I need a small tracked robot with an arm and a gripper, to fetch and carry for people who work alone in labs, workshops and the yards between them. It drives up to something, picks it off the floor or a low shelf, puts it in its own tray and brings it over. The arm should lift 0.5 kg and the tray should hold 1 kg, with room for things 160 x 70 mm. The gripper has to take objects up to 80 mm wide. I want it to reach the floor 300 mm ahead of its nose, and to hold the full 0.5 kg 650 mm out from the arm's turning axis, to any side, on level ground, without tipping.

Parked, it gets a 700 x 400 mm bay and has to pass under benches with 760 mm clear. One person carries it up the stairs, so keep it under 14 kg. It should do at least 0.2 m/s and run three hours on a charge. Expect splashes, grit, -5 to 40 °C and hours parked in the sun. People will stand next to it, so nothing along the arm may catch a sleeve or a cable. It needs a stop button that cuts every drive, and the arm must not drop when it's hit. It has to see what is ahead of it. Our software runs on an 85 x 56 mm single-board computer with holes at 58 x 49 mm. Battery and computer must come out with hand tools, with the arm left on.

We'll build 25 a year. We're a one-person robot workshop, so no large moulds or press tools for the bodywork, and our deburring drum only takes parts up to 300 mm.

## Design

**Loads that size everything**

1. **The arm stretched level is the arm's worst case.** From the shoulder to the middle of the pads is 802 mm. I estimate the arm, gripper and sleeve at 2.2 kg, centred 0.45 m out. The shoulder then holds 2.2 x 9.81 x 0.45 + 0.5 x 9.81 x 0.80 = 13.6 N m. The same sum gives about 8.6 N m at the elbow and 3.5 N m at the wrist.

2. **A loaded skid turn is the tracks' worst case.** With 13.8 kg (135 N), friction of 1, 370 mm of belt on the ground and 260 mm between belts, each belt pulls 135 x 370 / (4 x 260) = 48 N. On a 50.9 mm pitch radius that is 2.4 N m.

**A base wide enough to hold the arm out**

3. **The base is 330 mm wide over its panels.** It tips over the road rollers' outer rims, 154 mm from the middle. The body's 10 kg gives 15.1 N m against 10.9 N m from the stretched, loaded arm, a factor of 1.4. A base 50 mm narrower would fit the bay more easily, but leaves 1.1.

4. **The heavy things lie low.** The 0.9 kg pack stands on a hatch in the hull floor behind the arm's axis, the computer under the axis and the power board ahead of it. The tray takes the front, where the arm can fill it.

**Track motors that do not fit side by side**

5. **Each motor reaches out into its sprocket.** A 36 mm gear motor with encoder is 110.5 mm long. Two of them between the hull walls would need 221 mm, and there are 176. A turned cup on the wall carries the motor's face 30 mm outside the wall. The sprocket runs on a 40 x 52 bearing on that cup and on a 608 on a stub in the outer plate, so the motor shaft carries torque only. The motor is rated 3 N m. At 50 rpm the robot does 0.27 m/s.

6. **Axles are held at both ends,** by the 2 mm hull wall and a 2.5 mm outer plate. Cantilevered axles would save the plate, but would put their bending into the thin wall. The idler slides 5 mm to tighten the belt and 12 mm back to lift it off.

**An arm that folds under a bench**

7. **Links of 200 and 273 mm.** The upper arm lies back and the forearm returns over it, which keeps the folded height to about 683 mm. The elbow bends to 145°. With the gripper upright, its tips then reach the tray's floor only near the front; further back a part is let go from a few centimetres up.

8. **Drives sit at their joints.** Moving the elbow drive to the turret would relieve the shoulder of only 0.36 x 9.81 x 0.2 = 0.7 N m, and would need a belt under the sleeve. The bought actuators are rated 15, 9 and 4.5 N m at shoulder, elbow and wrist, with peaks of 36, 20 and 10. Each has a spring brake, because the arm must stay up after a stop. At each of these joints one outer plate is bolted to the output; the opposite one runs on a 688 bearing.

9. **The turret is driven from beside its axis.** An actuator on the axis would block the way for the leads. Two like 44-tooth gears leave a 22 mm bore, lined to 18 mm, for them, and the actuator's encoder still reads the turret's true angle. The two turret bearings stand 17 mm apart, so the arm's 15.0 N m puts about 880 N on each; they are rated 3.4 kN.

10. **A cloth sleeve covers the joints.** Rigid covers would open gaps at every bend. Tucks 16 to 27 mm deep hold the cloth that each crook needs when it straightens.

**A gripper that stays parallel**

11. **Linked fingers, not pivoting jaws.** Simple jaws on the same two shafts would stand about 37° apart on an 80 mm object, and a wet or dusty one could slip out. Parallel links keep the pads square from closed to 90 mm. At 2 N m on the driven link, each pad presses with 2 / (2 x 0.0514) = 19 N.

12. **The roll servo carries torque only.** A crossed roller bearing takes the hand's weight. With the hand tilted its full 38°, the load hangs 73 mm off the roll axis: 0.36 N m. The hand itself adds about 0.1, and the servo is rated 1 N m.

**Keeping grit out and letting panels grow**

13. **The hull is a bent tub closed by laps, foam and sealant.** Air enters through felt filters, and a 40 mm fan moves it. Both floor hatches have gaskets.

14. **Side panels are fixed by one screw each.** Between 20 and 75 °C, ABS outgrows the aluminium behind it by 67e-6 x 55 x 447 = 1.6 mm. The other screws stand on sleeves in slots, and hooks hold the panel flat.

**Power, stop and leads**

15. **A 22.2 V, 9 Ah pack holds 200 Wh,** which gives 3.3 h at an average of 60 W. With every drive at its limit the pack gives 14.2 A, behind a 15 A fuse.

16. **Two relays in series feed all eight drives.** Each coil hangs on its own contact of the stop button. The computer stays on.

17. **Two leads, 6 and 4 mm, rise through the turret** to a slack loop behind the shoulder. Six anchors between hull and wrist hold them, so their plugs take no pull; the thin lead on to the gripper is tied at the wrist only. A comb across the hull holds the leads from the rear.

**Making 25 a year**

- Tub and arm bridge: 5052 sheet, laser-cut and bent, with bends that a standard brake can make.
- Track, turret and link plates: 6061, laser-cut, then drilled, tapped or reamed.
- Covers, deck, tray, wheels, palm and fingers: PA12, sintered. This needs no tooling and allows bosses and undercuts. Bearing seats are bored or reamed afterwards, and the wheels' bearings sit in steel tolerance rings, because nylon creeps.
- Side panels and skirts: ABS sheet, routed.
- Cups, axles, spindle and shafts: turned. Gears: hobbed.
- Belts and finger pads: moulded rubber; the belts have an aramid ply.
- The tub is 472 mm long and does not fit the drum, so its floor edges are broken on the mill. The track plates (497 mm) and forearm plates (322 mm) do not fit either, and are deburred by hand.
- Bought: motors, actuators, servos, bearings, lidar, computer, pack, fan, switches, antenna, handles and screws.

**Assembly and service**

1. Press nuts and studs into the tub; fit chin, nose, comb and tail.
2. From outside, add motor cups, axles, wheels, belts and outer plates; tension the belts.
3. Fit the power board, then computer and pack on their hatches.
4. Add the bridge with its turret unit, the deck, the covers and last the handles, which hang in the covers' way.
5. Build pedestal and arm, draw the sleeve over the straight arm, then add the gripper.

Pack and computer each drop out with a floor hatch, after four screws.

**Check against the brief**

- Bay 700 x 400: met, about 630 x 332 with the arm folded and the antenna on.
- Under 760 high: met, about 683.
- Under 14 kg: to be weighed. The budget is 10.6 kg and the pieces add up to about 12.3, which leaves 1.7 for the track brakes, camera, boot and finger spring that this list asks for. It is carried by two fold-flat handles, bolted through the deck's flanks to the arm bridge; the covers alone give no safe hold.
- Floor 300 mm ahead: met, about 470 with the gripper slanted.
- 0.5 kg at 650 mm to any side: met on estimate, tilt test to follow. The turret turns 150° either way; straight behind, the arm leans back over its axis and still gets 802 x cos 15° - 50 = 725 mm out. The arm goes out to 852 mm, but sideways with full load it would tip at about 8.5° of slope, so the software draws it in from about 750 mm. A base at the 10.6 kg budget would bring the 1.4 at full stretch down to about 1.2.
- Lifting 0.5 kg: met, with peak torques well above the need. But 8.6 of 9 N m rated at the elbow and 13.6 of 15 at the shoulder leave no more than the error of my masses. The gripper's boot and finger spring come on top: 90 g of them, 0.45 m from the elbow, would take its last 0.4 N m. A long hold at full stretch is to be tested for heat with both fitted; if they weigh more, the elbow needs a stronger actuator.
- Objects 80 mm wide: met, 90. Tray: met, 186 x 83 inside, but an upright gripper sets parts down only at its front; its 1 kg is to be tested. The drop further back stays open: either the buyer's parts can stand it, which is still to be asked, or the elbow must bend beyond 145°.
- 0.2 m/s: met, 0.27. Three hours: to be tested with the nose camera and track brakes drawing current, as the pack can give only 200 / 3 = 67 W on average.
- Stop: met for cutting all eight drives. Not shown yet for holding the arm up: the brakes' holding torque isn't given, and the maker must confirm at least 14.2 N m at the shoulder, 9.0 at the elbow and 3.7 at the wrist, which includes 90 g for boot and finger spring. Missed for roll, grip and tracks, which have no brake. Gear friction alone holds them, so a load may slip and the robot may creep on a slope. The tracks need motors with spring brakes that are shorter yet still rated 3 N m, as only 9.5 mm are free behind each of the present ones; the fingers need a spring that holds 0.5 kg without power, and the roll's friction a test at 0.46 N m. The track brakes, finger spring, boot and nose camera that this list asks for are still to be worked out; they are not in the model below, and hold up its release.
- Splashes and grit: to be tested on the hull. Missed on the gripper, which is open and unsealed. A boot of coated cloth must close it from cuff to finger roots, and still let it roll, tilt and open.
- Cold and sun: panel growth is allowed for; the rest is to be tested, first of all how hot the pack gets in a parked hull. Its lithium-ion cells must not be charged below 0 °C, so the charging circuit has to block that.
- Nothing to catch: met from pedestal to wrist; missed at the gripper, whose links and short lead are bare. The boot must cover both.
- Sight ahead: missed outside a flat band, about 140° wide and some 225 mm above the floor. Lower obstacles go unseen, and so do shelf edges at the height of the arm. A depth camera in the nose must watch the way ahead, from the floor to the top of the folded arm; its angle of view, its tilt and a sealed window are to be worked out.
- Service with the arm on: met, but the robot must be laid on its side, as its floor is only 26 mm up.
- Computer board: met, with posts at 58 x 49 mm.
- Sills: the guards beside the belts end level with the hull, 26 mm above the floor, so that the belt meets a sill of up to 25 mm first. Guards down to 8 mm would keep out more grit, but would touch before the belt. Above 30 mm the guards' outer ends still touch first.

design.py (build123d, millimetres) builds the pieces and their assembly, and ends with product, the parts list, where each made piece names the folder of its shop programs. Its other words: bodies: what moves as one, the first standing still; joins: how the copies of a body hold; joints: a tree, each at 0 in the pose drawn; loops: pins that close a linkage; couples: gears, screws, belts and cables; rolls: how it runs on the floor; cables: drawn only; order: each copy with the way it comes from, and how far; show: about six seconds of the product at work; along: threaded on before the wire is fixed; slings: cloth or cord fast to two bodies; bends: pressed aside as the other moves; carries: the load of its use; yearly: how many are made in a year; spec: the ratings, loads, sizes and flows of such a product; drives: what moves each axis; tools: tool points with their payload. Part 1 of 6:

FILE: design.py
"""A tracked base with a sleeved five-axis arm and a two-finger gripper.

The robot faces -y; its left side is +x. Covers are drawn about the robot's origin, the pedestal about the yaw axis,
links about their joints, and the gripper about the middle of its finger pivots.
"""

import math
from contextlib import contextmanager
from functools import cache
from itertools import accumulate, pairwise

from build123d import *


ADD, CUT, KEEP = Mode.ADD, Mode.SUBTRACT, Mode.INTERSECT
PLAN, SIDE, FRONT = Plane.XY, Plane.YZ, Plane.XZ  # outlines in (x, y), (y, z) and (x, z); FRONT's depth runs toward -y
SIDES = (1, -1)

# ---------------------------------------------------------------- general
DATUM_Z = 6  # all heights are counted from a datum this far above the floor
WALL, SEAM, SEAM_V, BACKLASH = 2.5, 0.5, 0.7, 0.12
CLEAR = {2.2: 2.5, 2.5: 2.8, 2.9: 3.3, 3: 3.4, 4: 4.5, 5: 5.5, 6: 6.6}  # clearance holes
PITCHES = {2.5: 0.45, 3: 0.5, 4: 0.7, 5: 0.8, 6: 1, 8: 1}  # the M8 is a round connector's fine thread
PILOT, PILOT_DEEP = {2.2: 1.7, 2.9: 2.3}, 12  # for thread-forming screws in PA12
HEAD_RECESS, RECESS_DEEP, BOSS_DEEP = 11.5, 2, 4.5  # the covers' sunk M5 button heads
PRESS_FIT, SLIP_FIT = 0.04, 0.35  # in sintered nylon: a bored or reamed seat is so much under size, a hole as sintered so much over
METAL_FIT = 0.015  # in aluminium: a pressed bearing's seat is so much under size (N7)
BEARINGS = {"688": (8, 16, 5), "608": (8, 22, 7), "6808": (40, 52, 7)}
RING_WAVE = {"688": 0.7, "608": 0.7, "6808": 1}  # steel tolerance rings, whose waves keep a wheel's bearings tight as the nylon warms and creeps

# ---------------------------------------------------------------- tracks
BELT_PITCH, SPROCKET_TEETH, BELT_ROWS = 20, 16, 53
BELT_W, BELT_X, BELT_T, TREAD_H = 50, 130, 2.4, 12
BLOCK_W, BLOCK_ROOT, BLOCK_TIP, BLOCK_EDGE, BLOCKS = 10.4, 14, 12.5, 1.2, 4
LUG_W, LUG_H, CORD_T = 10, 7.5, 0.6
PITCH_R = SPROCKET_TEETH * BELT_PITCH / math.tau
WHEEL_R, AXLE_Z = PITCH_R - BELT_T / 2, PITCH_R + TREAD_H - DATUM_Z
WHEELBASE = (BELT_ROWS - SPROCKET_TEETH) * BELT_PITCH / 2
IDLER_Y = -120  # at full take-up the turning tread stays over 2 from guard and cap, and the belt has 1 of side play
SPROCKET_Y = IDLER_Y + WHEELBASE
WHEEL_W, ROLLER_R, ROLLER_Y = 40, 32, (-25, 65, 155)
WHEEL_X, ROLLER_Z = BELT_X - WHEEL_W / 2, AXLE_Z - WHEEL_R + ROLLER_R
ROLLER_OVERHANG = 4  # of the rims beyond the hub: they are the edge that the robot would tip over
IDLER_SPOKES, SPOKE_T, BELT_ROOM = 6, 2.4, 2.5  # BELT_ROOM: between the belt's edge and what stands beside it, more than the lugs' 1 of side play
AXLE_D, COLLAR_D, END_FLOAT, TOMMY_D, IDLER_SPIGOT = 8, 10.5, 0.3, 3, (6, 3)
TAKE_UP, SLACK_OFF = 5, 12  # the idler's travel: for a belt 0.9 % long, and for the 20 of belt that lifts its lugs over a rim
TENSIONER, TENSIONER_Y, TENSIONER_SCREWS, JACK_LONG = (8, 28, 8), IDLER_Y + SLACK_OFF + 11, 18, 25
MOTOR_X, MOTOR_D, MOTOR_PCD, MOTOR_BOSS = 120, 36, 28, 22  # face of a 36 mm planetary gear motor
CUP_FLANGE, CUP_FLANGE_T, CUP_PCD, CUP_SPIGOT, CUP_BORE, CUP_END = 60, 4, 52, 42, MOTOR_D + 0.4, 3
HUB_X, HUB_D, HUB_COLLAR, HUB_LONG, HUB_HEX, HUB_BORE = 124.5, 21, 9.5, 16.5, 17, 8.05  # 17 mm wheel hexagon

# ---------------------------------------------------------------- frame
HALF_W, PANEL_T, PANEL_POCKET, PLATE_T = 165, 5, 3, 2.5
PLATE_X = HALF_W - PANEL_T - PLATE_T
TUB_X, TUB_T, FLOOR_Z, TUB_TOP, TRAY_Z = 90, 2, 20, 186, 140.5
TUB_FRONT, TUB_STEP, TUB_NOTCH = -158, -71, [(294, 164), (260, 164), (260, TUB_TOP)]  # the walls rise behind the tray, and are notched for the antenna
TUB_EDGE_BREAK = 0.3  # under the floor's ends and round its hatch openings
TAPE, TAPE_GAP, GASKET, GASKET_GROOVE = (5, 3), 2, (4, 2), (4.6, 1.4)  # closed-cell foam and the gaps that it seals: it is squeezed by a third
SLOT_CAP, SLOT_CAP_WALL = (13, 3.5), (2.5, 1.5)
SPACER_D, FRAME_SPACERS = 10, [(-52, 85), (188, 88)]
CARRIER_Y, CARRIER_T, CARRIER_Z, CARRIER_EAR, EAR_T = (-28, 250), 12, 140, (11, 152), 4
FRONT_CARRIER_SCREWS, FRONT_CARRIER_OUTER = [(-125, 131), (-113, 131)], (-143, 130)
GUARD_SCREWS, GUARD_FLANGE_T = [(-124, 80), (-94, 80)], 7  # a driver reaches them through the track plate's window and between the idler's spokes
NOSE_SCREWS, CHIN_SCREWS = [(-149, 92), (-149, 106)], [(-149, 34), (-149, 50)]
COMB_Y, COMB_Z, COMB_T, COMB_SCREWS = 100, 104, 8, (92, 103)
COMB = {"right track": (-72, 5), "charger": (-62, 4), "antenna": (-52, 2.5), "switch": (-38, 6), "stop": (-4, 4), "yaw": (36, 4), "fan": (52, 2.5), "left track": (64, 5)}  # x and diameter of each lead
PLATE_OUTLINE = [(-184, 56), (-178, 42), (-166, 33), (258, 33), (313, 66), (313, 113), (302, 155), (296, 161), (-42, 161), (-171, 127), (-184, 114)]
PLATE_WINDOWS = [[(-170, 72), (-68, 75), (-48, 143), (-150, 113), (-170, 108)], [(-85, 48), (-38, 50), (-52, 66), (-85, 66)],
                 [(-38, 88), (-18, 54), (8, 54), (14, 72), (46, 138), (-28, 138)], [(34, 54), (140, 54), (92, 138), (62, 138), (41, 94), (68, 94), (68, 84), (34, 84)],
                 [(158, 56), (176, 80), (176, 98), (216, 138), (108, 138)],
                 [(176, 48), (236, 48), (240, 76), (298, 78), (298, 112), (272, 138), (234, 138), (202, 101), (226, 101), (226, 92), (200, 92), (200, 78)]]
PANEL_HOOKS = [(-10, 138), (77, 138), (180, 138), (-68, 66), (52, 84), (212, 92)]  # where the side panel's hooks reach behind a window's upper edge
HOOK_W, HOOK_GRIP, HOOK_T, PANEL_DROP = 12, 4, 1.7, 5  # the panel is offered so much too low, and slid up
SLEEVE_D, GROWTH, FLOAT = 7.5, (-1.6, 0.8), 0.1  # ABS outgrows the aluminium plate by 1.6 at 75 C and shrinks 0.8 at -5 C, so that all but its front screw stand on sleeves in slots
HATCH_Y, HATCH_OPENING, HATCH_SCREWS, BATTERY = 160, (140, 82), (120, 98), (114, 70, 58)
BATTERY_PAD, BATTERY_PLAY, CRADLE_H = (30, 12, 3), 2, 16  # the pads are squeezed by a third
BOARD, BOARD_Y, BOARD_HOLES, BOARD_T, STANDOFF_H = (150, 110), -72, (140, 100), 1.6, 10
PLUGS = {"battery": (-58, 45), "switch": (-40.5, 45), "stop": (-19, -6), "arm": (21, 43), "hand": (36, 46.5), "yaw": (51, 46.5), "computer": (37, 32), "fan": (60.5, 42),
         "charger": (-66, 22), "left track": (58, 33), "right track": (-62, 9)}  # middles of the board's sockets
PLUG_H, LEADS = 10, {"arm": 6, "hand": 4, "tool": 3}  # the diameters of the leads that move
ANCHOR_D, ANCHOR_LONG, STALK_T, LEAD_NIP, TIE, TIE_HEAD = 13.5, 10, 3, 0.5, (2.5, 1), (5, 4.7, 3.6)  # a lead stands so much proud of its anchor, and the cable tie squeezes it
COMB_ANCHOR = (18, 88)
COMPUTER, COMPUTER_Y, COMPUTER_HOLES = (85, 56), 45, (58, 49)  # Raspberry Pi hole pattern
SERVICE_OPENING, SERVICE_SCREWS, HATCH_T, HATCH_RIM = (124, 72), (100, 88), 3, 7  # under the computer and the yaw gear
BRIDGE_T, BRIDGE_Z, BRIDGE_FOOT, BRIDGE_Y, BRIDGE_BOLTS = 3, 244, 166, (-58, 202), [(y, 176) for y in (0, 85, 170)]
BRIDGE_TOP_WINDOWS = [[(-62, -26), (62, -26), (62, 10), (-62, 10)], [(-58, 162), (58, 162), (58, 190), (-58, 190)]]
BRIDGE_TAB, BRIDGE_CHORD_Z = 28, 177  # the legs reach lower only round their bolts
BRIDGE_LEG_WINDOWS = [[(-44, 188), (12, 188), (44, 220), (-44, 220)], [(30, 188), (112, 188), (80, 220), (62, 220)], [(130, 188), (164, 188), (164, 220), (98, 220)]]  # the chord above them takes the handles' nuts

# ---------------------------------------------------------------- track covers
COVER_TOP, COVER_SPLIT, CAP_FOOT = 190, -44, 59
COVER = [(-202, 51), (318, 51), (318, 114), (307, 157), (273, COVER_TOP), (COVER_SPLIT, COVER_TOP), (-183, 150), (-202, 128)]
COVER_X = (91, 110, 148, HALF_W)  # inner edge, inner crease, outer crease, side
COVER_EDGE = 99.5  # beside deck and tail
OUTER_BEVEL, INNER_BEVEL = (0, 0, 0, 0, 27, 22, 16, 14), (0, 0, 0, 0, 0, 0, 14, 18)  # by edge of COVER
PANEL_SEAM = [(-188, 85), (-148, 56), (-16, 56), (8, 69), (205, 69), (318, 106)]
PANEL_NOTCH = [(120, 165), (108, 149), (26, 149), (20, 165)]
SKIRT_FOOT = [(-188, 50), (-176, 29), (-166, 24), (-11, 25), (244, 27), (262, 23), (318, 62)]
SKIRT_GROOVES = [[(205, 70), (244, 26)], [(10, 70), (-16, 24)]]
PANEL_SCREWS, SKIRT_SCREWS = [(287, 143), (-160, 122)], [(264, 62), (24, 57), (-168, 49)]
SKIRT_STANDOFF = (7.1, 4)  # the skirt's front screw stands beside the belt, so that it takes a standoff, flush inside the plate, and not a nut
BEVEL_SCREW_Z, TOP_SCREW_X, CAP_SCREW = 178, 136, (140, 115)
GUARD_FACE = [(85, 40), (170, 40), (170, 93), (148, CAP_FOOT - SEAM), (110, CAP_FOOT - SEAM), (110, 77), (85, 91)]
GUARD_CHEEK = [(-193, 53), (-168, 20), (-142, 20), (-146, 34), (-172, 53)]  # no lower than the hull, so that the belt meets a sill first
GUARD_WALL = [(-184, 50), (-172, 28), (-159, 22), (-159, 128), (-170, 128), (-180, 116), (-180, 84), (-184, 84)]
GUARD_FLANGE = [(-181, 40), (-159, 40), (-159, 55), (-143, 55), (-143, 66), (-128, 72), (-87, 72), (-87, 87), (-181, 87)]  # on the tub's wall
GUARD_WING = [(-190, 51.5), (-177, 28), (-176.1, 28.5), (-189, 51.5)]
GUARD_PLATE, GUARD_PLATE_T = [(92, 52), (108.5, 58), (108.5, 78.5), (92, 88)], 2
COVER_GROOVE = [(102, 245), (102, -5), (103, -5), (112, 245)]
COVER_RIB = [(317, 80), (317, 113.5), (306, 156.5), (272.5, 189), (247, 189), (247, 182), (268, 180), (296, 151), (308, 116)]  # stiffens the rear wall
COVER_INSET, INSET_T, INSET_Y = (36, 14), 1.2, -141
CREASE_SEAM = 0.8  # wide and deep

# ---------------------------------------------------------------- nose, tray, deck, tail
BOW = [(-88, -140), (-88, -175), (-77, -183), (77, -183), (88, -175), (88, -140)]
BOW_Z = (FLOOR_Z, 41, 111, 116)
CHIN_FACE = [(-95, 0), (95, 0), (95, 81), (40, 81), (22, 58.5), (-95, 58.5)]
CHIN_SLOTS, CHIN_SLOT = (34, 44, 54), [(-2.5, 50), (2.5, 50), (14, 66), (9, 66)]
FILTER, CHIN_FILTER, DECK_FILTER = (48, 28, 1), (51, 58), (-36.5, 216.5)  # dust filters behind the vents
LAP, LAP_T = 3, 1.5  # of the lips that close the hull behind its seams
TRAY_HALF = [(75, -175), (118, -170), (107, -64.5), (99.5, -64.5), (79.5, -79)]
TRAY_SIDE = [(-176, TRAY_Z), (-64, TRAY_Z), (-64, 186), (-149, 180), (-170, 165), (-176, 165)]
TRAY_INSIDE, TRAY_LIP, TRAY_SCREWS = (93, -166, -83), [(-87, 166), (-70, 148), (70, 148), (87, 166)], [(-50, -160), (50, -160)]
TRAY_SEAL_Z = 184
DECK_HALF = [(79, -78), (98, -64), (98, 198), (86, 212)]
DECK_TOP, DECK_WALL, DECK_BEVEL, SLOT_BEVEL, BAND_NOTCH = 251, 2, 7, 1.6, (150, 191, 186, 199)
BAND_SIDE = [(-90, 180), (220, 180), (220, 219), (130, 219), (110, 196), (-64, 196), (-78, 193), (-90, 193)]
BAND_CORNER = [(70, 190), (105, 190), (105, 209), (70, 193)]
LIDAR_SLOT = [(-77, 230), (-77, 219), (-32, 219), (-22, 204), (22, 204), (32, 219), (77, 219), (77, 230)]
LIDAR_Y, LIDAR_Z, LIDAR_BASE, LIDAR_SCREWS = -54, 195.5, 38.6, [(14, 14), (-14, -14)]
LIDAR_CARRIER_T, LIDAR_CARRIER_SCREWS = 3, [(-28, LIDAR_Y), (28, LIDAR_Y)]
LIDAR_BAY, LIDAR_BAY_TOP = [(78, -74.5), (78, -59), (26, -28)], 238
DECK_VENTS, DECK_VENT = (-18, -30, -42), ((0, 225), (-13, 208), 5.5)
DECK_SCREWS = [(76, -48), (41, -38), (76, 46), (70, 193)]
DECK_SEAMS, TRAY_EDGE = (-56, 168), 1
DECK_SIDE_SCREW, BAND_SCREW = (176, 231), (178, 207)
HANDLE_AT, HANDLE_PITCH, HANDLE_FOOT_T = (75, 228), 120, 3  # beside the robot's centre of mass
HANDLE_SCREWS = [(HANDLE_AT[0] + s * HANDLE_PITCH / 2, HANDLE_AT[1]) for s in SIDES]
TAIL = [(304, FLOOR_Z - 2), (304, 24), (318, 51), *COVER[2:5], (213, COVER_TOP)]
TAIL_T, STOP_T, TAIL_BOSS, TAIL_BOSS_D, FAN, FAN_Z, FAN_PITCH = 2, 4, 6, 6.4, 40, 86, 32
TAIL_WEB = [(260.4, 164.2), (294.2, 164.2), (303.6, 155.1), (306, 156.5), (272.5, 189), (260.4, 189)]  # stands on the tub's wall, and takes a blow on the stop button
TAIL_CHEEK = [(213, 181), (256.5, 181), (256.5, 160), (291, 160), (297, 154), (307, 154), (306, 156.5), (272.5, 189), (213, 189)]  # laps over the tub's wall above the gasket
FAN_SLOT, FAN_SLOTS, FAN_SLAT = 4, [6.5 * k for k in range(-2, 3)], [(-1, 2), (0, 2), (3.5, -1), (3.5, 0.6), (0, 4), (-1, 4)]  # a slat over each slot sheds the rain
BAND_EAVE = [(200, TUB_TOP), (212.7, TUB_TOP), (212.7, 190.3), (217, 190.3), (217, 191.5), (200, 193)]  # laps over the tail cover
ANTENNA_AT, ANTENNA_WAY, ANTENNA_LONG = (-84, 274, 189), (-0.28, 0.45, 0.85), 163

# ---------------------------------------------------------------- pedestal
YAW_Y, YAW_POSE = 70, 8
YAW_MODULE, YAW_TEETH, YAW_FACE = 1.5, 44, 8  # two like gears, so that the actuator's absolute encoder reads the turret's angle
YAW_TOP, YAW_STACK, YAW_PCD, YAW_BORE = BRIDGE_Z - BRIDGE_T, 24, 66, 22
YAW_HUB, YAW_PILOT, SPINDLE_TAP = (43.5, 6), (39.95, 2), (10, 12)
YAW_GEAR_Z, YAW_GEAR_PCD = YAW_TOP - YAW_STACK - YAW_HUB[1] - YAW_FACE, 31
YAW_CENTRES, YAW_POSTS = YAW_MODULE * YAW_TEETH, [(x, y) for x in (-42, 42) for y in (-12, 12)]
SERVO_PLATE_T, YAW_STOP_R, YAW_TONGUE = 3, 25.5, (12, 46.5)  # should the controller fail, the stop screw meets the tongue 154 degrees either side of ahead
SPINDLE_FLANGE, SPINDLE_PCD, SPINDLE_SPIGOT = 58, 50, 26
LINER_TOP, LINER_BORE, BUNG, BUNG_LEADS = 276, 18, (19, 8), {"arm": -3.5, "hand": 4}  # a standpipe, 16 above the turret plate, and the y of each lead in its bung
TURRET_Z, TURRET_T, PLINTH_TOP, STEP_TOP = 254, 6, 277.5, 284
TURRET_HALF = [(22, -99), (51, -76), (51, -67), (69, -60), (74, -28), (64, 92), (54, 100)]
TURRET_WINDOWS = [[(s * x, y) for x, y in [(32, -53), (62, -53), (65, -31), (50, -31), (50, -11), (64, -11), (58, 56), (32, 50)]] for s in SIDES]
TURRET_WINDOWS += [[(-30, 54), (30, 54), (40, 62), (40, 92), (-40, 92)], [(-19, -91), (19, -91), (41, -73), (-41, -73)]]
PLINTH_BOLTS = [(60, -21), (50, 68)]
YOKE_BLOCK, YOKE_Y, YOKE_SCREW_X = (14, 18), (-60, 40), 8
SHROUD_HALF, HOOD_HALF = [(19, -96), (51, -71), (51, -66.5)], [(28, -105), (52, -71), (52, -66.5)]
HOOD_TOP, HOOD_FACET, HOOD_SEAM = 386, 3, [(30, 349), (40, 336), (60, 338)]
HOOD_SIDE = [(-110, 320), (-66, 320), (-66, 357), (-70, 359), (-78, 372), (-78, 381), (-83, HOOD_TOP), (-110, HOOD_TOP)]
HOOD_POST, HOOD_POST_FOOT, HOOD_POST_T = (12, 37), (25, 328), 5  # from and to along the hood's corner; where its narrower foot starts, along the corner and in height
HOOD_SCREWS, DIAMOND, DIAMOND_ROWS = [(0.45, 375), (0.76, 346)], (9, 11), (361, 375)
SHROUD_INSET = [(0.44, 304), (0.97, 291), (0.97, 334), (0.62, 333), (0.44, 327)]
REAR_SHROUD_HALF = [(44, -66), (47, -59), (47, 40), (42, 45)]
REAR_SHROUD_SIDE = [(-67, STEP_TOP), (46, STEP_TOP), (46, 347), (12, 347), (1, 334), (-67, 331)]
REAR_INSET, REAR_SCREW = [(-32, 286), (13, 286), (13, 314), (-9, 314)], (23, 327)
POUCH, POUCH_Y, POUCH_Z, POUCH_R = (72, 38), 21, (335, 366, 390), 16

# ---------------------------------------------------------------- arm
SHOULDER, UPPER_LONG, FORE_LONG = (-50, 420), 200, 273
UPPER_POSE, FORE_POSE, WRIST_POSE, HAND_POSE = 19, 145, 210, 248  # from +y toward +z
INNER_X, INNER_T, OUTER_X, OUTER_T = 25, 3, 30.5, 4  # link plates
SHOULDER_D, ELBOW_D, SMALL_D, OUTPUT_PILOT = 62, 54, 44, 10  # the actuators; the small one turns turret and wrist
FLANGES = {SHOULDER_D: (32, 24, 4, 45), ELBOW_D: (32, 24, 4, 45), SMALL_D: (24, 17, 3, 34)}  # the output, its bolt circle and thread, and the case's bolt circle
YAW_SERVO_Z = YAW_GEAR_Z - (OUTER_X - INNER_X)
INNER_HUB, OUTER_HUB, FORE_HUB, WRIST_HUB, STUB_SEAT = 27, 21, 22, 14, 8.05
UPPER_SPACERS, FORE_SPACERS = [(59, -9), (110, -5)], [(62, 0), (150, 0), (215, 0)]
SMALL_SERVO, SMALL_NOSE, SMALL_HORN, HORN_D, HORN_PILOT, HORN_PCD = (28.5, 46.5, 34), 11.25, 2.5, 20.5, 8, 16
SMALL_FACE_HOLES = [(x, y) for x in (-11, 11) for y in (8, -32)]
ROLL_FACE, ROLL_RACE_AT, ROLL_FLANGE, ROLL_PCD = 98, 107, 125, 28  # along the roll axis from the wrist
ROLL_RACE, ROLLER_PCD, ROLLER_D = (25, 41, 8), 32.7, 3  # a crossed roller bearing, which takes the hand's weight and moment off the servo
ROLL_D, ROLL_EAR, RING_PCD, RING_BORE, RING_T, NIP = 53, (16, 10), 47, 36, 3, 0.1  # NIP: by so much a ring stands proud of what it is clamped to
GRIP_SCREWS, GRIP_FOOT, ELBOW_ANCHOR, WRIST_ANCHOR = {"elbow": [(36, 0), (46, 0)], "wrist": [(55, -4), (55, 4)]}, 7, (18, -38), (52, -20)  # of the lead grips, in their links' idle plates
SOCKET_PITCH, COIL_R, COIL_TURNS, COIL_Z = 8.5, 26.5, 2, (-20, -8)  # the hand's lead lies round the wrist's actuator like a clock spring, of radius 25.4 at +100 degrees and 33.5 at -100
ROLL_SCREWS = [(y, ROLL_FACE + 4.5) for y in (-11, 11)]

# ---------------------------------------------------------------- sleeve
# A row is a section across the arm: y and z of its inner edge, the way it faces, its depth and its half width.
CLOTH_T, STRAP_T, CORNER = 1, 1.5, 0.66
SLEEVE_TILT = 30  # the seams between the four sections lie along or across this direction
STRAPS = {"Shoulder strap": ((-99, 391, 74, 91, 41), 21), "Upper strap": ((55, 477, 30, 84, 46), 22), "Elbow strap": ((63, 498, 91, 126, 54), 21),
          "Forearm strap": ((-40, 551, 137, 78, 42), 30), "Cuff strap": ((-147, 565, 210, 78, 41), 24)}  # first row, width
COLLAR_ROW, COLLAR_H = (-87, 340, 90, 81, 38), 14


def along(row, far):
    """The same section, so much further along the arm."""
    y, z, way, *size = row
    return (y + far * math.cos(math.radians(way)), z + far * math.sin(math.radians(way)), way, *size)


def slanted(row, way):
    """A slanted cut through the same straight tube."""
    return (*row[:2], way, row[3] / math.cos(math.radians(way - row[2])), row[4])


UNDER = {name: [row, along(row, wide)] for name, (row, wide) in STRAPS.items()}  # the sleeve is straight between these rows
UNDER["Collar"] = [COLLAR_ROW, along(COLLAR_ROW, COLLAR_H)]
UNDER["Upper strap"].insert(1, along(STRAPS["Upper strap"][0], 10))
UNDER["Forearm strap"].insert(1, slanted(along(STRAPS["Forearm strap"][0], 27), SLEEVE_TILT + 90))
ELBOW_SEAM = (52, 524, SLEEVE_TILT + 90, 84, 51)
SLEEVE = {
    "Shoulder": [(-82, 286, 120, 88, 36), *UNDER["Collar"], (-87, 376, 78, 80, 38), *UNDER["Shoulder strap"], (-82, 436, 60, 93, 43), (-56, 455, 45, 90, 44), (-16, 470, 25, 84, 44),
                 (22, 478, 24, 86, 45), *UNDER["Upper strap"][:2]],
    "Elbow": [*UNDER["Upper strap"][1:], (77, 491, 52, 88, 49), (73, 494.5, 78, 107.5, 52), *UNDER["Elbow strap"], (58, 522, 104, 98, 53), ELBOW_SEAM],
    "Forearm": [ELBOW_SEAM, (30, 519, 126, 91, 49), (7, 514, 132, 95, 46), (-24, 533, 137, 86, 45), *UNDER["Forearm strap"][:2]],
    "Wrist": [*UNDER["Forearm strap"][1:], (-75, 584, 146, 75, 42), (-87, 595, 163, 76, 42), (-98, 596, 182, 81, 42), (-121, 582, 198, 79, 41), *UNDER["Cuff strap"], along(STRAPS["Cuff strap"][0], 31)],
}
# A fold: how far along the panel it would cross the inner and the outer edge, its width and height, and where it fades out (0 inner, 1 outer edge).
FOLDS = {
    "Shoulder": [(163, 163, 5, 2.5, -3, 3), (128, 150, 7, 3, 0.3, 1.2), (150, 132, 6, 2.5, 0.15, 0.8), (235, 180, 8, 4.5, 0.2, 1.15), (262, 205, 8, 4, 0.25, 1.2), (196, 232, 7, 2.5, 0.1, 0.7),
                 (200, 200, 7, 1.2, -0.4, 0.3), (224, 224, 7, 1.4, -0.4, 0.3), (64, 74, 7, 2, 0.3, 1.4)],
    "Elbow": [(22, 40, 7, 4, 0.2, 1.1), (60, 50, 7, 4, 0.3, 1.15), (120, 122, 7, 3, 0.4, 1.6)],
    "Forearm": [(0, 40, 7, 4, 0.35, 1), (44, 2, 7, 4, -0.1, 0.6), (14, 72, 8, 4, 0.45, 1.05), (72, 34, 7, 3.5, 0, 0.55), (24, 20, 8, 2, -0.5, 0.3), (76, 76, 7, 3, -0.6, 1.3)],
    "Wrist": [(26, 36, 6, 3.5, 0.05, 0.9), (40, 62, 6.5, 4.5, 0.05, 0.95), (56, 88, 6.5, 4.5, 0.05, 0.95), (76, 110, 6.5, 3.5, 0.05, 0.9), (112, 112, 7, 2.5, 0.7, 1.5)],
}
# A tuck holds spare cloth in a crook, and opens as the joint straightens: y and z of its mouth, the way it runs in, and its depth
# Between the straps on either side, a crook needs over the joint's whole range, and has without stretching: shoulder 233 and 248, elbow 246 and 257, wrist 190 and 206.
TUCKS = {
    "Shoulder": [(25, 394, 105, 17), (43, 396, 105, 21), (61, 399, 105, 20), (79, 402, 105, 20)],
    "Forearm": [(16, 514, 88, 24), (-11, 521, 55, 27)],
    "Wrist": [(-72, 581, 52, 21), (-92, 596, 88, 17), (-115, 586, 120, 16)],
}
TUCK_MOUTH, TUCK_ROOT, HEM_ROLL = 3.2, 2.2, 2.5
TUCK_LIP = (0.4, 0.8)  # the cloth turns round a tuck's lip in steps, so far below its face

# ---------------------------------------------------------------- gripper
HAND_AT = (-281.5, 498)  # y and z of the middle between the finger pivots
BRACKET, BRACKET_Y, POST_T, BRACKET_POSTS = (80, 6), (-26, 29), 4.5, [(10, 18, 154), (-19, -12, 150)]  # posts: from and to in y, and their end
CHEEK, CHEEK_T = [(-21, 141), (24, 145), (24, 177), (18, 181), (-21, 177)], 5
TILT_PIVOT, TILT_CLAMP, CHEEK_SCREWS = (15, 170), (-13, 169), [(14, 150), (-15.5, 146.5)]
TILT = HAND_POSE - WRIST_POSE
QUADRANT_T, QUADRANT_LAND, TILT_HOLE, SHOE, SHOE_HEEL = 5, 5, 4.2, (12, 10, 6), (5.5, 8)  # the heel: from and to, beyond the screw
TILT_RECESS, WAVE_WASHER = 2, (9, 4.3, 0, 0.5)  # DIN 137 washers keep the hand from dropping while its screws are slack
WRIST_COVER_SCREWS, PLUG_AT = (-14, 16), (-29, 22.5)
GEAR_AT, FINGER_X, LINK_OFFSET = (25, 46), 48, 15
GRIP_MODULE, GRIP_TEETH, GRIP_Z, PINION_X = 1, (50, 25), (-8, -1), 3
PINION_Y = GEAR_AT[1] + math.sqrt((GRIP_MODULE * sum(GRIP_TEETH) / 2) ** 2 - (GEAR_AT[0] - PINION_X) ** 2)
LINK_LONG = math.hypot(FINGER_X - GEAR_AT[0], GEAR_AT[1])
LINK_LEAN = math.degrees(math.atan2(FINGER_X - GEAR_AT[0], GEAR_AT[1]))
LINK_Z, LINK_T, LINK_W, PIN_D, PIN_PLAY, PIN_FLAT, KNUCKLE_AT, KNUCKLE = 13, 4, 11, 8, 0.05, 3, 27, 20
LINK_SQUARE = 2 * PIN_FLAT - 0.02  # the drive links are pressed on their shafts' squares
PINION_PIN, PINION_RACE_Z = (12, -6.5), 0.8  # length and start of the dowel that carries the pinion in the cover's bearing
PALM_HALF, PALM_Z, PALM_SLOT = [(26, 9), (26, 31), (43, 37), (48, 44), (46, 53), (40, 60), (40, 75), (27, 82), (24, 93)], 12.5, 8.5
GEAR_ROOM_NECK = 12  # the rooms of idle sector and pinion run into each other so wide, which leaves the wall between them a blunt end
PALM_ROOF, PALM_SCREWS, ROOF_HEADS = ((42, 22.5), (93, 4)), [(-19, 86), (20, 86)], (14, 47)
PALM_RIB, PIVOT_COLLAR, COVER_HEADS = ((33, 39), [(54, 10), (56, 17), (78, 17), (81, 13), (75, 3)]), (19, 5, 14), [(-18, 138), (-18, 153), (26.5, 136)]
FINGER = [(37, 3), (41, 7), (67, 7), (77, -38), (63, -91), (58, -109), (52, -109), (52, -46), (46, -39), (44, -22), (37, -16)]
FINGER_TIP = [(-101, 21), (-109, 15)]
FINGER_Z, FINGER_WALL, PAD_PINS = 21, 3.5, [(52, -37), (57.5, -85)]
PAD_X, PAD_Y, PAD_Z, PAD_RIBS, RIB_PITCH, RIB_H = (35, 45, 52), (-42, -111), 18, 13, 5, 4
FINGER_BARREL, FINGER_DIMPLES, FINGER_HEAD = (67.6, -2, 6), [(53.5, -41), (44.5, -12)], (-29, 13)
KNUCKLE_LOBE, LINK_HEAD_AT, LINK_SLOTS, BARREL_HEAD_D, RIB_HEAD, RIB_SEAM_Y = (14, 3, 2.5), 8, (13, 19), 2.6, (36, 66), 74
KNUCKLE_SEAT, SHAFT_SHORT = 5.2, 0.2
SPRING_PIN, SPRING_PIN_WAY = (3, 16, 0.6, 0.36), 45  # ISO 8752, through each sector's hub and shaft, across the squares' corners; 4 N m shears it with 1 of the 6.3 kN that it bears
LINK_DOWEL, PAD_DOWEL, EYE, PALM_DOWEL, FINGER_DOWEL, OPENING = 5, 3, 10, 32, 40, 90


# ================================================================ sketching aids
def whole(half):
    """An outline from its +x half."""
    return [*half, *[(-x, y) for x, y in reversed(half)]]


def paired(points):
    return [(s * x, y) for x, y in points for s in SIDES]


def grid(size, centre=(0, 0)):
    return [(centre[0] + i * size[0] / 2, centre[1] + j * size[1] / 2) for i in SIDES for j in SIDES]


def box(x0, y0, x1, y1):
    return [(x0, y0), (x1, y0), (x1, y1), (x0, y1)]


def polar(r, angle, centre=(0, 0)):
    return (centre[0] + r * math.cos(math.radians(angle)), centre[1] + r * math.sin(math.radians(angle)))


def circle_of(pcd, count, first=45, centre=(0, 0)):
    return [polar(pcd / 2, first + k * 360 / count, centre) for k in range(count)]


def inset(outline, by):
    """An anticlockwise outline with each edge moved inward, all by one size or each by its own."""
    lines = []
    for k, (a, b) in enumerate(zip(outline, outline[1:] + outline[:1])):
        nx, ny = (a[1] - b[1]) / math.dist(a, b), (b[0] - a[0]) / math.dist(a, b)
        lines.append((nx, ny, nx * a[0] + ny * a[1] + (by[k] if isinstance(by, (list, tuple)) else by)))
    return [((c * e - f * b) / (a * e - d * b), (a * f - d * c) / (a * e - d * b)) for (a, b, c), (d, e, f) in zip(lines[-1:] + lines[:-1], lines)]


def aim(at, way, across=None):
    """A place whose z points along way."""
    return Location(Plane(at, x_dir=across, z_dir=way))


def upright(points, z, way=1):
    return [aim((x, y, z), (0, 0, way), (1, 0, 0)) for x, y in points]


def sideways(points, x, way):
    return [aim((x, y, z), (way, 0, 0), (0, 1, 0)) for y, z in points]


def on_both_sides(points, x, way=1):
    return [place for s in SIDES for place in sideways(points, s * x, s * way)]


def sunk(places, deep):
    return [place * Pos(0, 0, -deep) for place in places]


def opposite(place):
    """The mirror image of a place in the robot's middle plane."""
    at, way = place.position, Plane(place).z_dir
    return aim((-at.X, at.Y, at.Z), (-way.X, way.Y, way.Z))


def outline_sketch(plane, outline, radius=0):
    with BuildSketch(plane) as sketch:
        Polygon(*outline, align=None)
        if radius:
            fillet(vertices(), radius)
    return sketch.sketch


def prism(plane, outline, start, end, mode=ADD, radius=0):
    """Extrudes an outline from start to end along the plane's normal."""
    extrude(outline_sketch(plane.offset(start), outline, radius), end - start, dir=plane.z_dir, mode=mode)


def faceted(plane, sections, mode=ADD):
    """Lofts flat facets through (height, outline) sections."""
    loft([outline_sketch(plane.offset(height), outline).face() for height, outline in sections], ruled=True, mode=mode)


def rounds(places, d, start, end, mode=ADD):
    """A boss or a hole on the z axis of each place."""
    add([Solid.make_cylinder(d / 2, end - start, Plane(place).offset(start)) for place in places], mode=mode)


def holes(places, d, deep, above=0.0):
    rounds(places, d, -deep, above, CUT)


def slot(plane, a, b, wide, start, end, mode=CUT):
    with BuildSketch(plane.offset(start)) as sketch:
        SlotCenterPoint(((a[0] + b[0]) / 2, (a[1] + b[1]) / 2), b, wide)
    extrude(sketch.sketch, end - start, dir=plane.z_dir, mode=mode)


def seam(plane, run, size=SEAM_V):
    """A V groove along a run of points on a face; on an edge, it leaves a bevel."""
    for a, b in pairwise(plane.from_local_coords(point) for point in run):
        prism(Plane(a, x_dir=plane.z_dir, z_dir=b - a), [(-size, 0), (size / 2, -1.5 * size), (size / 2, 1.5 * size)], 0, (b - a).length, CUT)


def arc_slot(plane, centre, radius, first, turn, wide, start, end, mode=CUT):
    with BuildSketch(plane.offset(start)) as sketch:
        with BuildLine(mode=Mode.PRIVATE) as middle:
            CenterArc(centre, radius, first, turn)
        SlotArc(middle.edge(), wide)
    extrude(sketch.sketch, end - start, dir=plane.z_dir, mode=mode)


def revolved(profile, mode=ADD):
    """Revolves (radius, z) points about z."""
    revolve(outline_sketch(FRONT, profile), Axis.Z, mode=mode)


def cable_grip(plane, at, d, way, start, end):
    """A keyhole that a cable is pushed into, from this direction."""
    add(Solid.make_cylinder(d / 2, end - start, Plane(plane.offset(start).from_local_coords(at), z_dir=plane.z_dir)), mode=CUT)
    slot(plane, at, polar(10, way, at), 0.75 * d, start, end)


def lead_seat(name, way):
    """Where a lead lies in an anchor."""
    return polar((ANCHOR_D - LEADS[name]) / 2 + LEAD_NIP, way)


def anchor(which):
    """A post with an open seat for each lead. Its stalk holds its first half, and a cable tie goes round the other."""
    place, seats = ANCHORS[which][2:]
    rounds([place], ANCHOR_D, 0, ANCHOR_LONG)
    for name, way in seats:
        slot(Plane(place), lead_seat(name, way), polar(ANCHOR_D, way), LEADS[name], 0, ANCHOR_LONG)


def sunk_heads(seats):
    """Bosses and counterbores in a cover, for M5 button heads that bear on these seats."""
    rounds(seats, HEAD_RECESS + 3, RECESS_DEEP - BOSS_DEEP, 0.5)
    holes(seats, HEAD_RECESS, 0, 6)
    holes(seats, CLEAR[5], 12)


def small_heads(places, d=3):
    """The heads of the hand's smallest screws, sintered in with it."""
    holes(places, d, 0.6, 1)
    rounds(places, d - 0.8, -0.6, -0.1)
    holes(places, 0.9, 0.6)


def mirrored(part, about=SIDE):
    with BuildPart() as other:
        add(part)
        mirror(about=about, mode=Mode.REPLACE)
    return other.part


def gear_sketch(plane, module, teeth, phase=0.0):
    """Involute teeth of 20 degrees; phase is the angle of a tooth's middle."""
    pitch = module * teeth / 2
    base, root, tip = pitch * math.cos(math.radians(20)), pitch - 1.25 * module, pitch + module
    involute = lambda r: math.degrees(math.tan(math.acos(base / r)) - math.acos(base / r))
    half = lambda r: 90 / teeth - math.degrees(BACKLASH / 2 / pitch) + involute(pitch) - involute(max(r, base))
    radii = [root + (tip - root) * k / 4 for k in range(5)]
    with BuildSketch(plane) as sketch:
        with BuildLine():
            for k in range(teeth):
                at, after = phase + k * 360 / teeth, phase + (k + 1) * 360 / teeth
                Spline(*[polar(r, at - half(r)) for r in radii])
                Line(polar(tip, at - half(tip)), polar(tip, at + half(tip)))
                Spline(*[polar(r, at + half(r)) for r in reversed(radii)])
                Line(polar(root, at + half(root)), polar(root, after - half(root)))
        make_face()
    return sketch.sketch


# ================================================================ frames of the links
HERE, DATUM = [Location()], Pos(0, 0, DATUM_Z)
TURRET = Pos(0, YAW_Y, 0) * Rot(0, 0, YAW_POSE)
ARM = TURRET * Location(SIDE)  # x and y are the turret's y and z; z runs along the pitch axes
ELBOW = polar(UPPER_LONG, UPPER_POSE, SHOULDER)
WRIST = polar(FORE_LONG, FORE_POSE, ELBOW)
YOKE = ARM * Pos(*SHOULDER)
UPPER = YOKE * Rot(0, 0, UPPER_POSE)
FORE = ARM * Pos(*ELBOW) * Rot(0, 0, FORE_POSE)
PITCH = ARM * Pos(*WRIST) * Rot(0, 0, WRIST_POSE)
ROLL = TURRET * aim((0, *WRIST), (0, *polar(1, WRIST_POSE)), (1, 0, 0))  # z along the roll axis, y up
HAND = TURRET * aim((0, *HAND_AT), (0, *polar(1, HAND_POSE - 90)), (1, 0, 0))  # fingers toward -y, z out of the palm's face
YAW_SERVO = Pos(0, YAW_Y + YAW_CENTRES, YAW_SERVO_Z) * Rot(0, 0, 180)
GRIP_SERVO = Pos(PINION_X, PINION_Y, -PALM_Z)


def row_frame(row):
    """In the arm's plane: the middle of a sleeve section, with x toward its outer edge, y along the pitch axes and z along the arm."""
    y, z, way, deep, _ = row
    return aim((*polar(deep / 2, way - 90, (y, z)), 0), (*polar(1, way), 0), (*polar(1, way - 90), 0))


# ================================================================ frame
ROLLERS = [(y, ROLLER_Z) for y in ROLLER_Y]
IDLER_SLOT = ((IDLER_Y - TAKE_UP, AXLE_Z), (IDLER_Y + SLACK_OFF, AXLE_Z))
TENSIONER_HOLES = [(TENSIONER_Y, AXLE_Z + s * TENSIONER_SCREWS / 2) for s in SIDES]
CUP_HOLES = circle_of(CUP_PCD, 6, 0, (SPROCKET_Y, AXLE_Z))
CARRIER_HOLES = [*[(y + s * CARRIER_EAR[0], CARRIER_EAR[1]) for y in CARRIER_Y for s in SIDES], *FRONT_CARRIER_SCREWS]
CARRIER_OUTER_HOLES = [*[(y, CARRIER_Z + 11) for y in CARRIER_Y], FRONT_CARRIER_OUTER]
BOARD_SCREWS = [(k * BOARD_HOLES[0] / 2, s * BOARD_HOLES[1] / 2) for k in (-1, 0, 1) for s in SIDES]
BOARD_POSTS, COMPUTER_POSTS = [(x, BOARD_Y + y) for x, y in BOARD_SCREWS], grid(COMPUTER_HOLES, (-10, COMPUTER_Y))
TAIL_OUTLINE = [*TAIL, (TAIL[-1][0], TAIL[0][1])]
(TUB_REAR, _), *TUB_EDGE = inset(TAIL_OUTLINE, TAIL_T + TAPE_GAP)[:5]  # the tub's rear edge follows the tail cover
TUB_WALL = [(TUB_FRONT, FLOOR_Z), (TUB_REAR, FLOOR_Z), *TUB_EDGE, *TUB_NOTCH, (TUB_STEP, TUB_TOP), (TUB_STEP, TRAY_Z), (TUB_FRONT, TRAY_Z)]
HATCH_NUTS, SERVICE_NUTS = grid(HATCH_SCREWS, (0, HATCH_Y)), grid(SERVICE_SCREWS, (0, COMPUTER_Y))


def on_tail(edge, x):
    """A place in the middle of one of the tail cover's facets."""
    (y0, z0), (y1, z1) = TAIL[edge], TAIL[edge + 1]
    return aim((x, (y0 + y1) / 2, (z0 + z1) / 2), (0, z1 - z0, y0 - y1), (1, 0, 0))


TAIL_SEATS = [on_tail(edge, s * (TUB_X - TUB_T - TENSIONER[2] / 2)) for s in SIDES for edge in (1, 3)]  # the lower pair close to the floor, where the gasket pushes hardest
TAIL_BLOCKS = [seat * Rot(0, -90, 0) for seat in sunk(TAIL_SEATS, TAIL_BOSS + TENSIONER[0] / 2)]
TAIL_BLOCK_HOLES = [tuple((block * Pos(0, s * TENSIONER_SCREWS / 2)).position)[1:] for block in TAIL_BLOCKS[:2] for s in SIDES]
COMB_HOLES = [(COMB_Y, z) for z in COMB_SCREWS]
STANDOFF_SHANK, CLINCH_SHANK, CLINCH_BODY = 4.2, {3: 4.2, 4: 5.4, 5: 6.4}, {3: 6.3, 4: 7.9, 5: 8.7}
PLATE_NUTS = PANEL_SCREWS + SKIRT_SCREWS[:-1]
WALL_STUDS, WALL_NUTS = ROLLERS + FRAME_SPACERS, {3: CUP_HOLES + CARRIER_HOLES + TENSIONER_HOLES, 4: GUARD_SCREWS}  # pressed into the tub, so that the running gear is screwed on from outside


@cache
def channel(half, t, y0, y1, deep):
    """Sheet bent to a U that opens toward +z, with an inner radius of one thickness."""
    with BuildPart() as bent:
        prism(FRONT, box(-half, 0, half, 2 * deep), -y1, -y0, radius=2 * t)
        prism(FRONT, box(t - half, t, half - t, 2 * deep - t), -y1, -y0, CUT, radius=t)
        prism(PLAN, box(-half, y0, half, y1), 0, deep, KEEP)
    return bent.part


def make_hull_tub():
    with BuildPart() as tub:
        add(channel(TUB_X, TUB_T, TUB_FRONT, TUB_REAR + 20, TUB_TOP - FLOOR_Z).moved(Pos(0, 0, FLOOR_Z)))
        prism(SIDE, TUB_WALL, -TUB_X, TUB_X, KEEP)
        for points, d in ((BRIDGE_BOLTS, CLEAR[4]), (TAIL_BLOCK_HOLES, CLEAR[3]), ([(SPROCKET_Y, AXLE_Z)], CUP_SPIGOT + 0.3), (NOSE_SCREWS + CHIN_SCREWS + COMB_HOLES, CLEAR[2.9]),
                          (WALL_STUDS, 4), *[(points, CLINCH_SHANK[size]) for size, points in WALL_NUTS.items()]):
            holes(on_both_sides(points, TUB_X), d, TUB_T)
        slot(SIDE, *IDLER_SLOT, IDLER_SPIGOT[0] + 0.2, -TUB_X, TUB_X)
        for (wide, long), y in ((HATCH_OPENING, HATCH_Y), (SERVICE_OPENING, COMPUTER_Y)):
            prism(PLAN, box(-wide / 2, y - long / 2, wide / 2, y + long / 2), FLOOR_Z, FLOOR_Z + TUB_T, CUT, radius=4)
        holes(upright(BOARD_POSTS, FLOOR_Z, -1), STANDOFF_SHANK, TUB_T)
        holes(upright(HATCH_NUTS + SERVICE_NUTS, FLOOR_Z, -1), CLINCH_SHANK[4], TUB_T)
    return tub.part


BRIDGE_X = TUB_X - TUB_T
YAW_BOLTS = circle_of(YAW_PCD, 4, centre=(0, YAW_Y))
YAW_POST_HOLES = [(x, YAW_Y + YAW_CENTRES + y) for x, y in YAW_POSTS]
DECK_NUT_HOLES = upright(paired(DECK_SCREWS), BRIDGE_Z) + on_both_sides([DECK_SIDE_SCREW, BAND_SCREW, *HANDLE_SCREWS], BRIDGE_X)

def make_arm_bridge():
    """Carries the yaw unit and the deck, and closes the tub to a box."""
    with BuildPart() as bridge:
        add(channel(BRIDGE_X, BRIDGE_T, *BRIDGE_Y, BRIDGE_Z - BRIDGE_FOOT).moved(Pos(0, 0, BRIDGE_Z) * Rot(0, 180, 0)))
        for window in BRIDGE_TOP_WINDOWS:
            prism(PLAN, window, YAW_TOP, BRIDGE_Z, CUT, radius=4)
        for window in BRIDGE_LEG_WINDOWS:
            prism(SIDE, window, -BRIDGE_X, BRIDGE_X, CUT, radius=4)
        for y0, y1 in pairwise([BRIDGE_Y[0] - BRIDGE_TAB, *[y for y, _ in BRIDGE_BOLTS], BRIDGE_Y[1] + BRIDGE_TAB]):
            prism(SIDE, box(y0 + BRIDGE_TAB / 2, BRIDGE_FOOT - 5, y1 - BRIDGE_TAB / 2, BRIDGE_CHORD_Z), -BRIDGE_X, BRIDGE_X, CUT, radius=4)
        for points, d in (([(0, YAW_Y)], 49), (YAW_BOLTS + YAW_POST_HOLES, CLEAR[4])):
            holes(upright(points, BRIDGE_Z), d, BRIDGE_T)
        holes(on_both_sides(BRIDGE_BOLTS, BRIDGE_X), CLINCH_SHANK[4], BRIDGE_T)
        holes(DECK_NUT_HOLES, CLINCH_SHANK[5], BRIDGE_T)
    return bridge.part


def make_track_plate():
    with BuildPart() as plate:
        prism(PLAN, PLATE_OUTLINE, 0, PLATE_T, radius=4)
        for window in PLATE_WINDOWS:
            prism(PLAN, window, 0, PLATE_T, CUT, radius=4)
        for points, d in (([*ROLLERS, *FRAME_SPACERS, (SPROCKET_Y, AXLE_Z)], CLEAR[4]), (TENSIONER_HOLES, CLEAR[3]), (CARRIER_OUTER_HOLES, CLEAR[2.9]), (PLATE_NUTS, CLINCH_SHANK[5]),
                          (SKIRT_SCREWS[-1:], SKIRT_STANDOFF[0])):
            holes(upright(points, PLATE_T), d, PLATE_T)
        slot(PLAN, *IDLER_SLOT, CLEAR[4], 0, PLATE_T)
    return plate.part


END_THREAD, END_DRILL, TOMMY_AT = 9, 12, 16  # in the ends of spacers, axles and pins


def stepped(steps, bore=0.0, edge=0.3):
    """The profile of a turned piece from (diameter, z where it ends) steps, with its end edges broken."""
    points, z = [], 0
    for d, end in steps:
        points += [(d / 2, z), (d / 2, end)]
        z = end
    first, last = points[0][0], points[-1][0]
    return [(bore / 2, 0), (first - edge, 0), (first, edge), *points[1:-1], (last, z - edge), (last - edge, z), (bore / 2, z)]


def blind_threads(places, d, thread, hole):
    """Threads, with the tap drill beyond."""
    holes(places, d, thread)
    holes(places, d - PITCHES[d], hole)


def tapped_rod(steps, d=4, ends=SIDES, tommy=None):
    """tommy: where a cross hole lets a bar turn it on to a stud."""
    with BuildPart() as rod:
        revolved(stepped(steps))
        blind_threads([Pos(0, 0, steps[-1][1]) if end > 0 else Rot(180, 0, 0) for end in ends], d, END_THREAD, END_DRILL)
        if tommy:
            holes(sideways([(0, tommy)], steps[0][0] / 2, 1), TOMMY_D, steps[0][0])
    return rod.part


def bush(steps, bore):
    with BuildPart() as part:
        revolved(stepped(steps, bore))
    return part.part


SPAN, OUTBOARD = PLATE_X - TUB_X, PLATE_X - WHEEL_X - WHEEL_W
TURNED = {  # (diameter, end) steps, and the bore; None: tapped in one end or both
    "frame_spacer": ([(SPACER_D, SPAN)], None),
    "wheel_axle": ([(COLLAR_D, WHEEL_X - TUB_X), (AXLE_D, SPAN)], None),
    "idler_axle": ([IDLER_SPIGOT, (COLLAR_D, IDLER_SPIGOT[1] + WHEEL_X - TUB_X), (AXLE_D, IDLER_SPIGOT[1] + SPAN)], None),
    "axle_sleeve": ([(COLLAR_D, OUTBOARD - END_FLOAT)], AXLE_D + 0.1),
    "sprocket_stub": ([(COLLAR_D, OUTBOARD - END_FLOAT), (AXLE_D, OUTBOARD + BEARINGS["608"][2])], 4),
    "yaw_post": ([(SPACER_D, YAW_TOP - YAW_SERVO_Z - SERVO_PLATE_T)], None),
    "upper_spacer": ([(SPACER_D, 2 * OUTER_X)], None),
    "forearm_spacer": ([(SPACER_D, 2 * INNER_X)], None),
    "roll_hub": ([(HORN_D, ROLL_RACE_AT - ROLL_FACE - SMALL_HORN - 4), (29, ROLL_RACE_AT - ROLL_FACE - SMALL_HORN)], HORN_PILOT),
    "pivot_stub": ([(AXLE_D, INNER_T - 0.2), (COLLAR_D, OUTER_X - INNER_X - 0.2), (AXLE_D, OUTER_X - INNER_X - 0.2 + BEARINGS["688"][2])], 5.2),
    "outer_race_spacer": ([(51.9, YAW_STACK - 2 * BEARINGS["6808"][2])], 48.5),
    "inner_race_spacer": ([(43.5, YAW_STACK - 2 * BEARINGS["6808"][2])], 40.1),
    "panel_sleeve": ([(SLEEVE_D, PANEL_T - RECESS_DEEP + FLOAT)], 5.2),
    "finger_pin": ([(PIN_D - PIN_PLAY, 2 * FINGER_Z - 3)], None),
}


def make_frame_spacer():
    return tapped_rod(TURNED["frame_spacer"][0], tommy=TOMMY_AT)


def make_wheel_axle():
    return tapped_rod(TURNED["wheel_axle"][0], tommy=TOMMY_AT)


def make_idler_axle():
    """Its spigot slides in the tub's slot; the screw in its outer end clamps it to the track plate."""
    return tapped_rod(TURNED["idler_axle"][0], ends=[1])


def make_axle_sleeve():
    return bush(*TURNED["axle_sleeve"])


def make_sprocket_stub():
    return bush(*TURNED["sprocket_stub"])


JACK_HOLE = sideways([(0, 0)], TENSIONER[0] / 2, 1)
BLOCK_HOLES = upright([(0, s * TENSIONER_SCREWS / 2) for s in SIDES], TENSIONER[2] / 2)


def jack_block(d):
    with BuildPart() as block:
        Box(*TENSIONER)
        holes(JACK_HOLE, 4, TENSIONER[0])
        holes(BLOCK_HOLES, d, TENSIONER[2])
    return block.part


def make_tensioner_block():
    """Its jack screw pushes the idler's axle forward; four more serve as corner blocks for the tail cover's screws."""
    return jack_block(3)


def make_inner_jack_block():
    """The same on the tub's wall, where the screws pass through it."""
    return jack_block(CLEAR[3])


def make_slot_cap():
    """Bonded inside the tub's wall over the slot of the idler's axle."""
    (wide, high), (wall, lid), ends = SLOT_CAP, SLOT_CAP_WALL, [(s * (TAKE_UP + SLACK_OFF) / 2, 0) for s in SIDES]
    with BuildPart() as cap:
        slot(PLAN, *ends, wide, 0, high, ADD)
        slot(PLAN, *ends, wide - 2 * wall, 0, high - lid)
    return cap.part


def make_cable_comb():
    """Grips the leads that run forward through the hull, and the two that go up the arm."""
    with BuildPart() as comb:
        prism(FRONT, whole([(BRIDGE_X, 88), (BRIDGE_X, 109)]), -COMB_T / 2, COMB_T / 2)
        prism(FRONT, whole([(70, 87), (62, 96)]), -COMB_T, COMB_T, CUT)
        for x, d in COMB.values():
            cable_grip(FRONT, (x, COMB_Z), d, 90, -COMB_T / 2, COMB_T / 2)
        x, z = COMB_ANCHOR
        prism(FRONT, [(x - STALK_T, z), (x + STALK_T, z), (x + STALK_T, z + 4), (x + 8, z + 9), (x - 8, z + 9), (x - STALK_T, z + 4)], (COMB_T - ANCHOR_LONG) / 2, COMB_T / 2)
        anchor("comb")
        holes(on_both_sides([(0, z) for z in COMB_SCREWS], BRIDGE_X), PILOT[2.9], PILOT_DEEP)
    return comb.part


# ================================================================ tracks
def belt_rows():
    """A place for each row of blocks on the pitch line, with x pointing outward; they are counted both ways from the back of the sprocket."""
    quarter, rows = math.pi * PITCH_R / 2, []
    for k in range(-(BELT_ROWS // 2), BELT_ROWS - BELT_ROWS // 2):
        straight = min(max(abs(k) * BELT_PITCH - quarter, 0), WHEELBASE)
        turned = math.copysign(math.degrees((abs(k) * BELT_PITCH - straight) / PITCH_R), k)
        rows.append(Location(polar(PITCH_R, turned, (WHEELBASE / 2 - straight, 0)), turned))
    return rows


def make_belt_cord():
    """An endless aramid ply on the pitch line, which takes the pull."""
    with BuildPart() as cord:
        with BuildSketch(PLAN.offset(-BELT_W / 2)):
            SlotCenterToCenter(WHEELBASE, 2 * PITCH_R + CORD_T)
            SlotCenterToCenter(WHEELBASE, 2 * PITCH_R - CORD_T, mode=CUT)
        extrude(amount=BELT_W - 2)
    return cord.part


def make_track_belt():
    columns = [(k / (BLOCKS - 1) - 0.5) * (BELT_W - BLOCK_W) for k in range(BLOCKS)]
    root, tip = (box(-long / 2, -BLOCK_W / 2, long / 2, BLOCK_W / 2) for long in (BLOCK_ROOT, BLOCK_TIP))
    with BuildPart() as block:
        faceted(SIDE, [(0.4, root), (TREAD_H - BLOCK_EDGE, tip), (TREAD_H, inset(tip, BLOCK_EDGE))])
    with BuildPart() as belt:
        with BuildSketch():
            SlotCenterToCenter(WHEELBASE, 2 * PITCH_R + BELT_T)
            SlotCenterToCenter(WHEELBASE, 2 * WHEEL_R, mode=CUT)
        extrude(amount=BELT_W / 2, both=True)
        with Locations(*[place * Pos(0, 0, z) for place in belt_rows() for z in columns]):
            add(block.part)
        with BuildSketch():  # drive and guide lugs
            with Locations(*belt_rows()):
                Polygon((-1, -4.5), (-1, 4.5), (-LUG_H, 2.5), (-LUG_H, -2.5), align=None)
        extrude(amount=LUG_W / 2, both=True)
        add(make_belt_cord(), mode=CUT)
    return belt.part


GROOVE = (WHEEL_W / 2 - LUG_W / 2 - 1, WHEEL_W / 2 + LUG_W / 2 + 1)


def wheel_seat(size):
    return BEARINGS[size][1] + 2 * RING_WAVE[size] - PRESS_FIT


def both_rims(half):
    return half + [(r, WHEEL_W - z) for r, z in reversed(half)]


def wheel_hub(bearing):
    """Half the profile of a hub with a bearing at each end."""
    _, outer, wide = BEARINGS[bearing]
    seat = wheel_seat(bearing) / 2
    return [(outer / 2 - 1.5, wide), (seat, wide), (seat, 0.5), (seat + 0.5, 0), (outer / 2 + 3.2, 0)]


def wheel_rim(radius, edge, t, web_from):
    """The profile of one rim, with the web that guides the belt's lugs."""
    web = GROOVE[0]
    return [(web_from, web - 2), (radius - t, web - 2), (radius - t, edge), (radius, edge), (radius, web - 1), (radius - 1, web), (web_from, web)]


def make_idler():
    """Spokes as deep as the wheel is wide tie both rims to the hub, and take the lugs' side push in a skid turn; mud falls out between them."""
    hub, floor, edge = wheel_hub("608"), PITCH_R - LUG_H - 1.5, 2
    rim = wheel_rim(WHEEL_R, edge, 2, floor - 1.5)
    spoke = both_rims([(hub[-1][0] - 1, edge), (WHEEL_R - 1, edge), (WHEEL_R - 1, GROOVE[0] - 1), (floor, GROOVE[0] - 1)])
    with BuildPart() as wheel:
        revolved(both_rims(hub))
        revolved(rim)
        revolved([(r, WHEEL_W - z) for r, z in rim])
        for k in range(IDLER_SPOKES):
            prism(FRONT.rotated((0, 0, 7 + k * 360 / IDLER_SPOKES)), spoke, -SPOKE_T / 2, SPOKE_T / 2)
    return wheel.part


def make_road_roller():
    """Two rims with the belt's lugs between them."""
    hub = wheel_hub("688")
    with BuildPart() as wheel:
        revolved(both_rims(hub + wheel_rim(ROLLER_R, -ROLLER_OVERHANG, 3, hub[-1][0])))
        holes(upright(circle_of(hub[-1][0] + ROLLER_R - 2, 6, 37), WHEEL_W), 12, WHEEL_W)
    return wheel.part
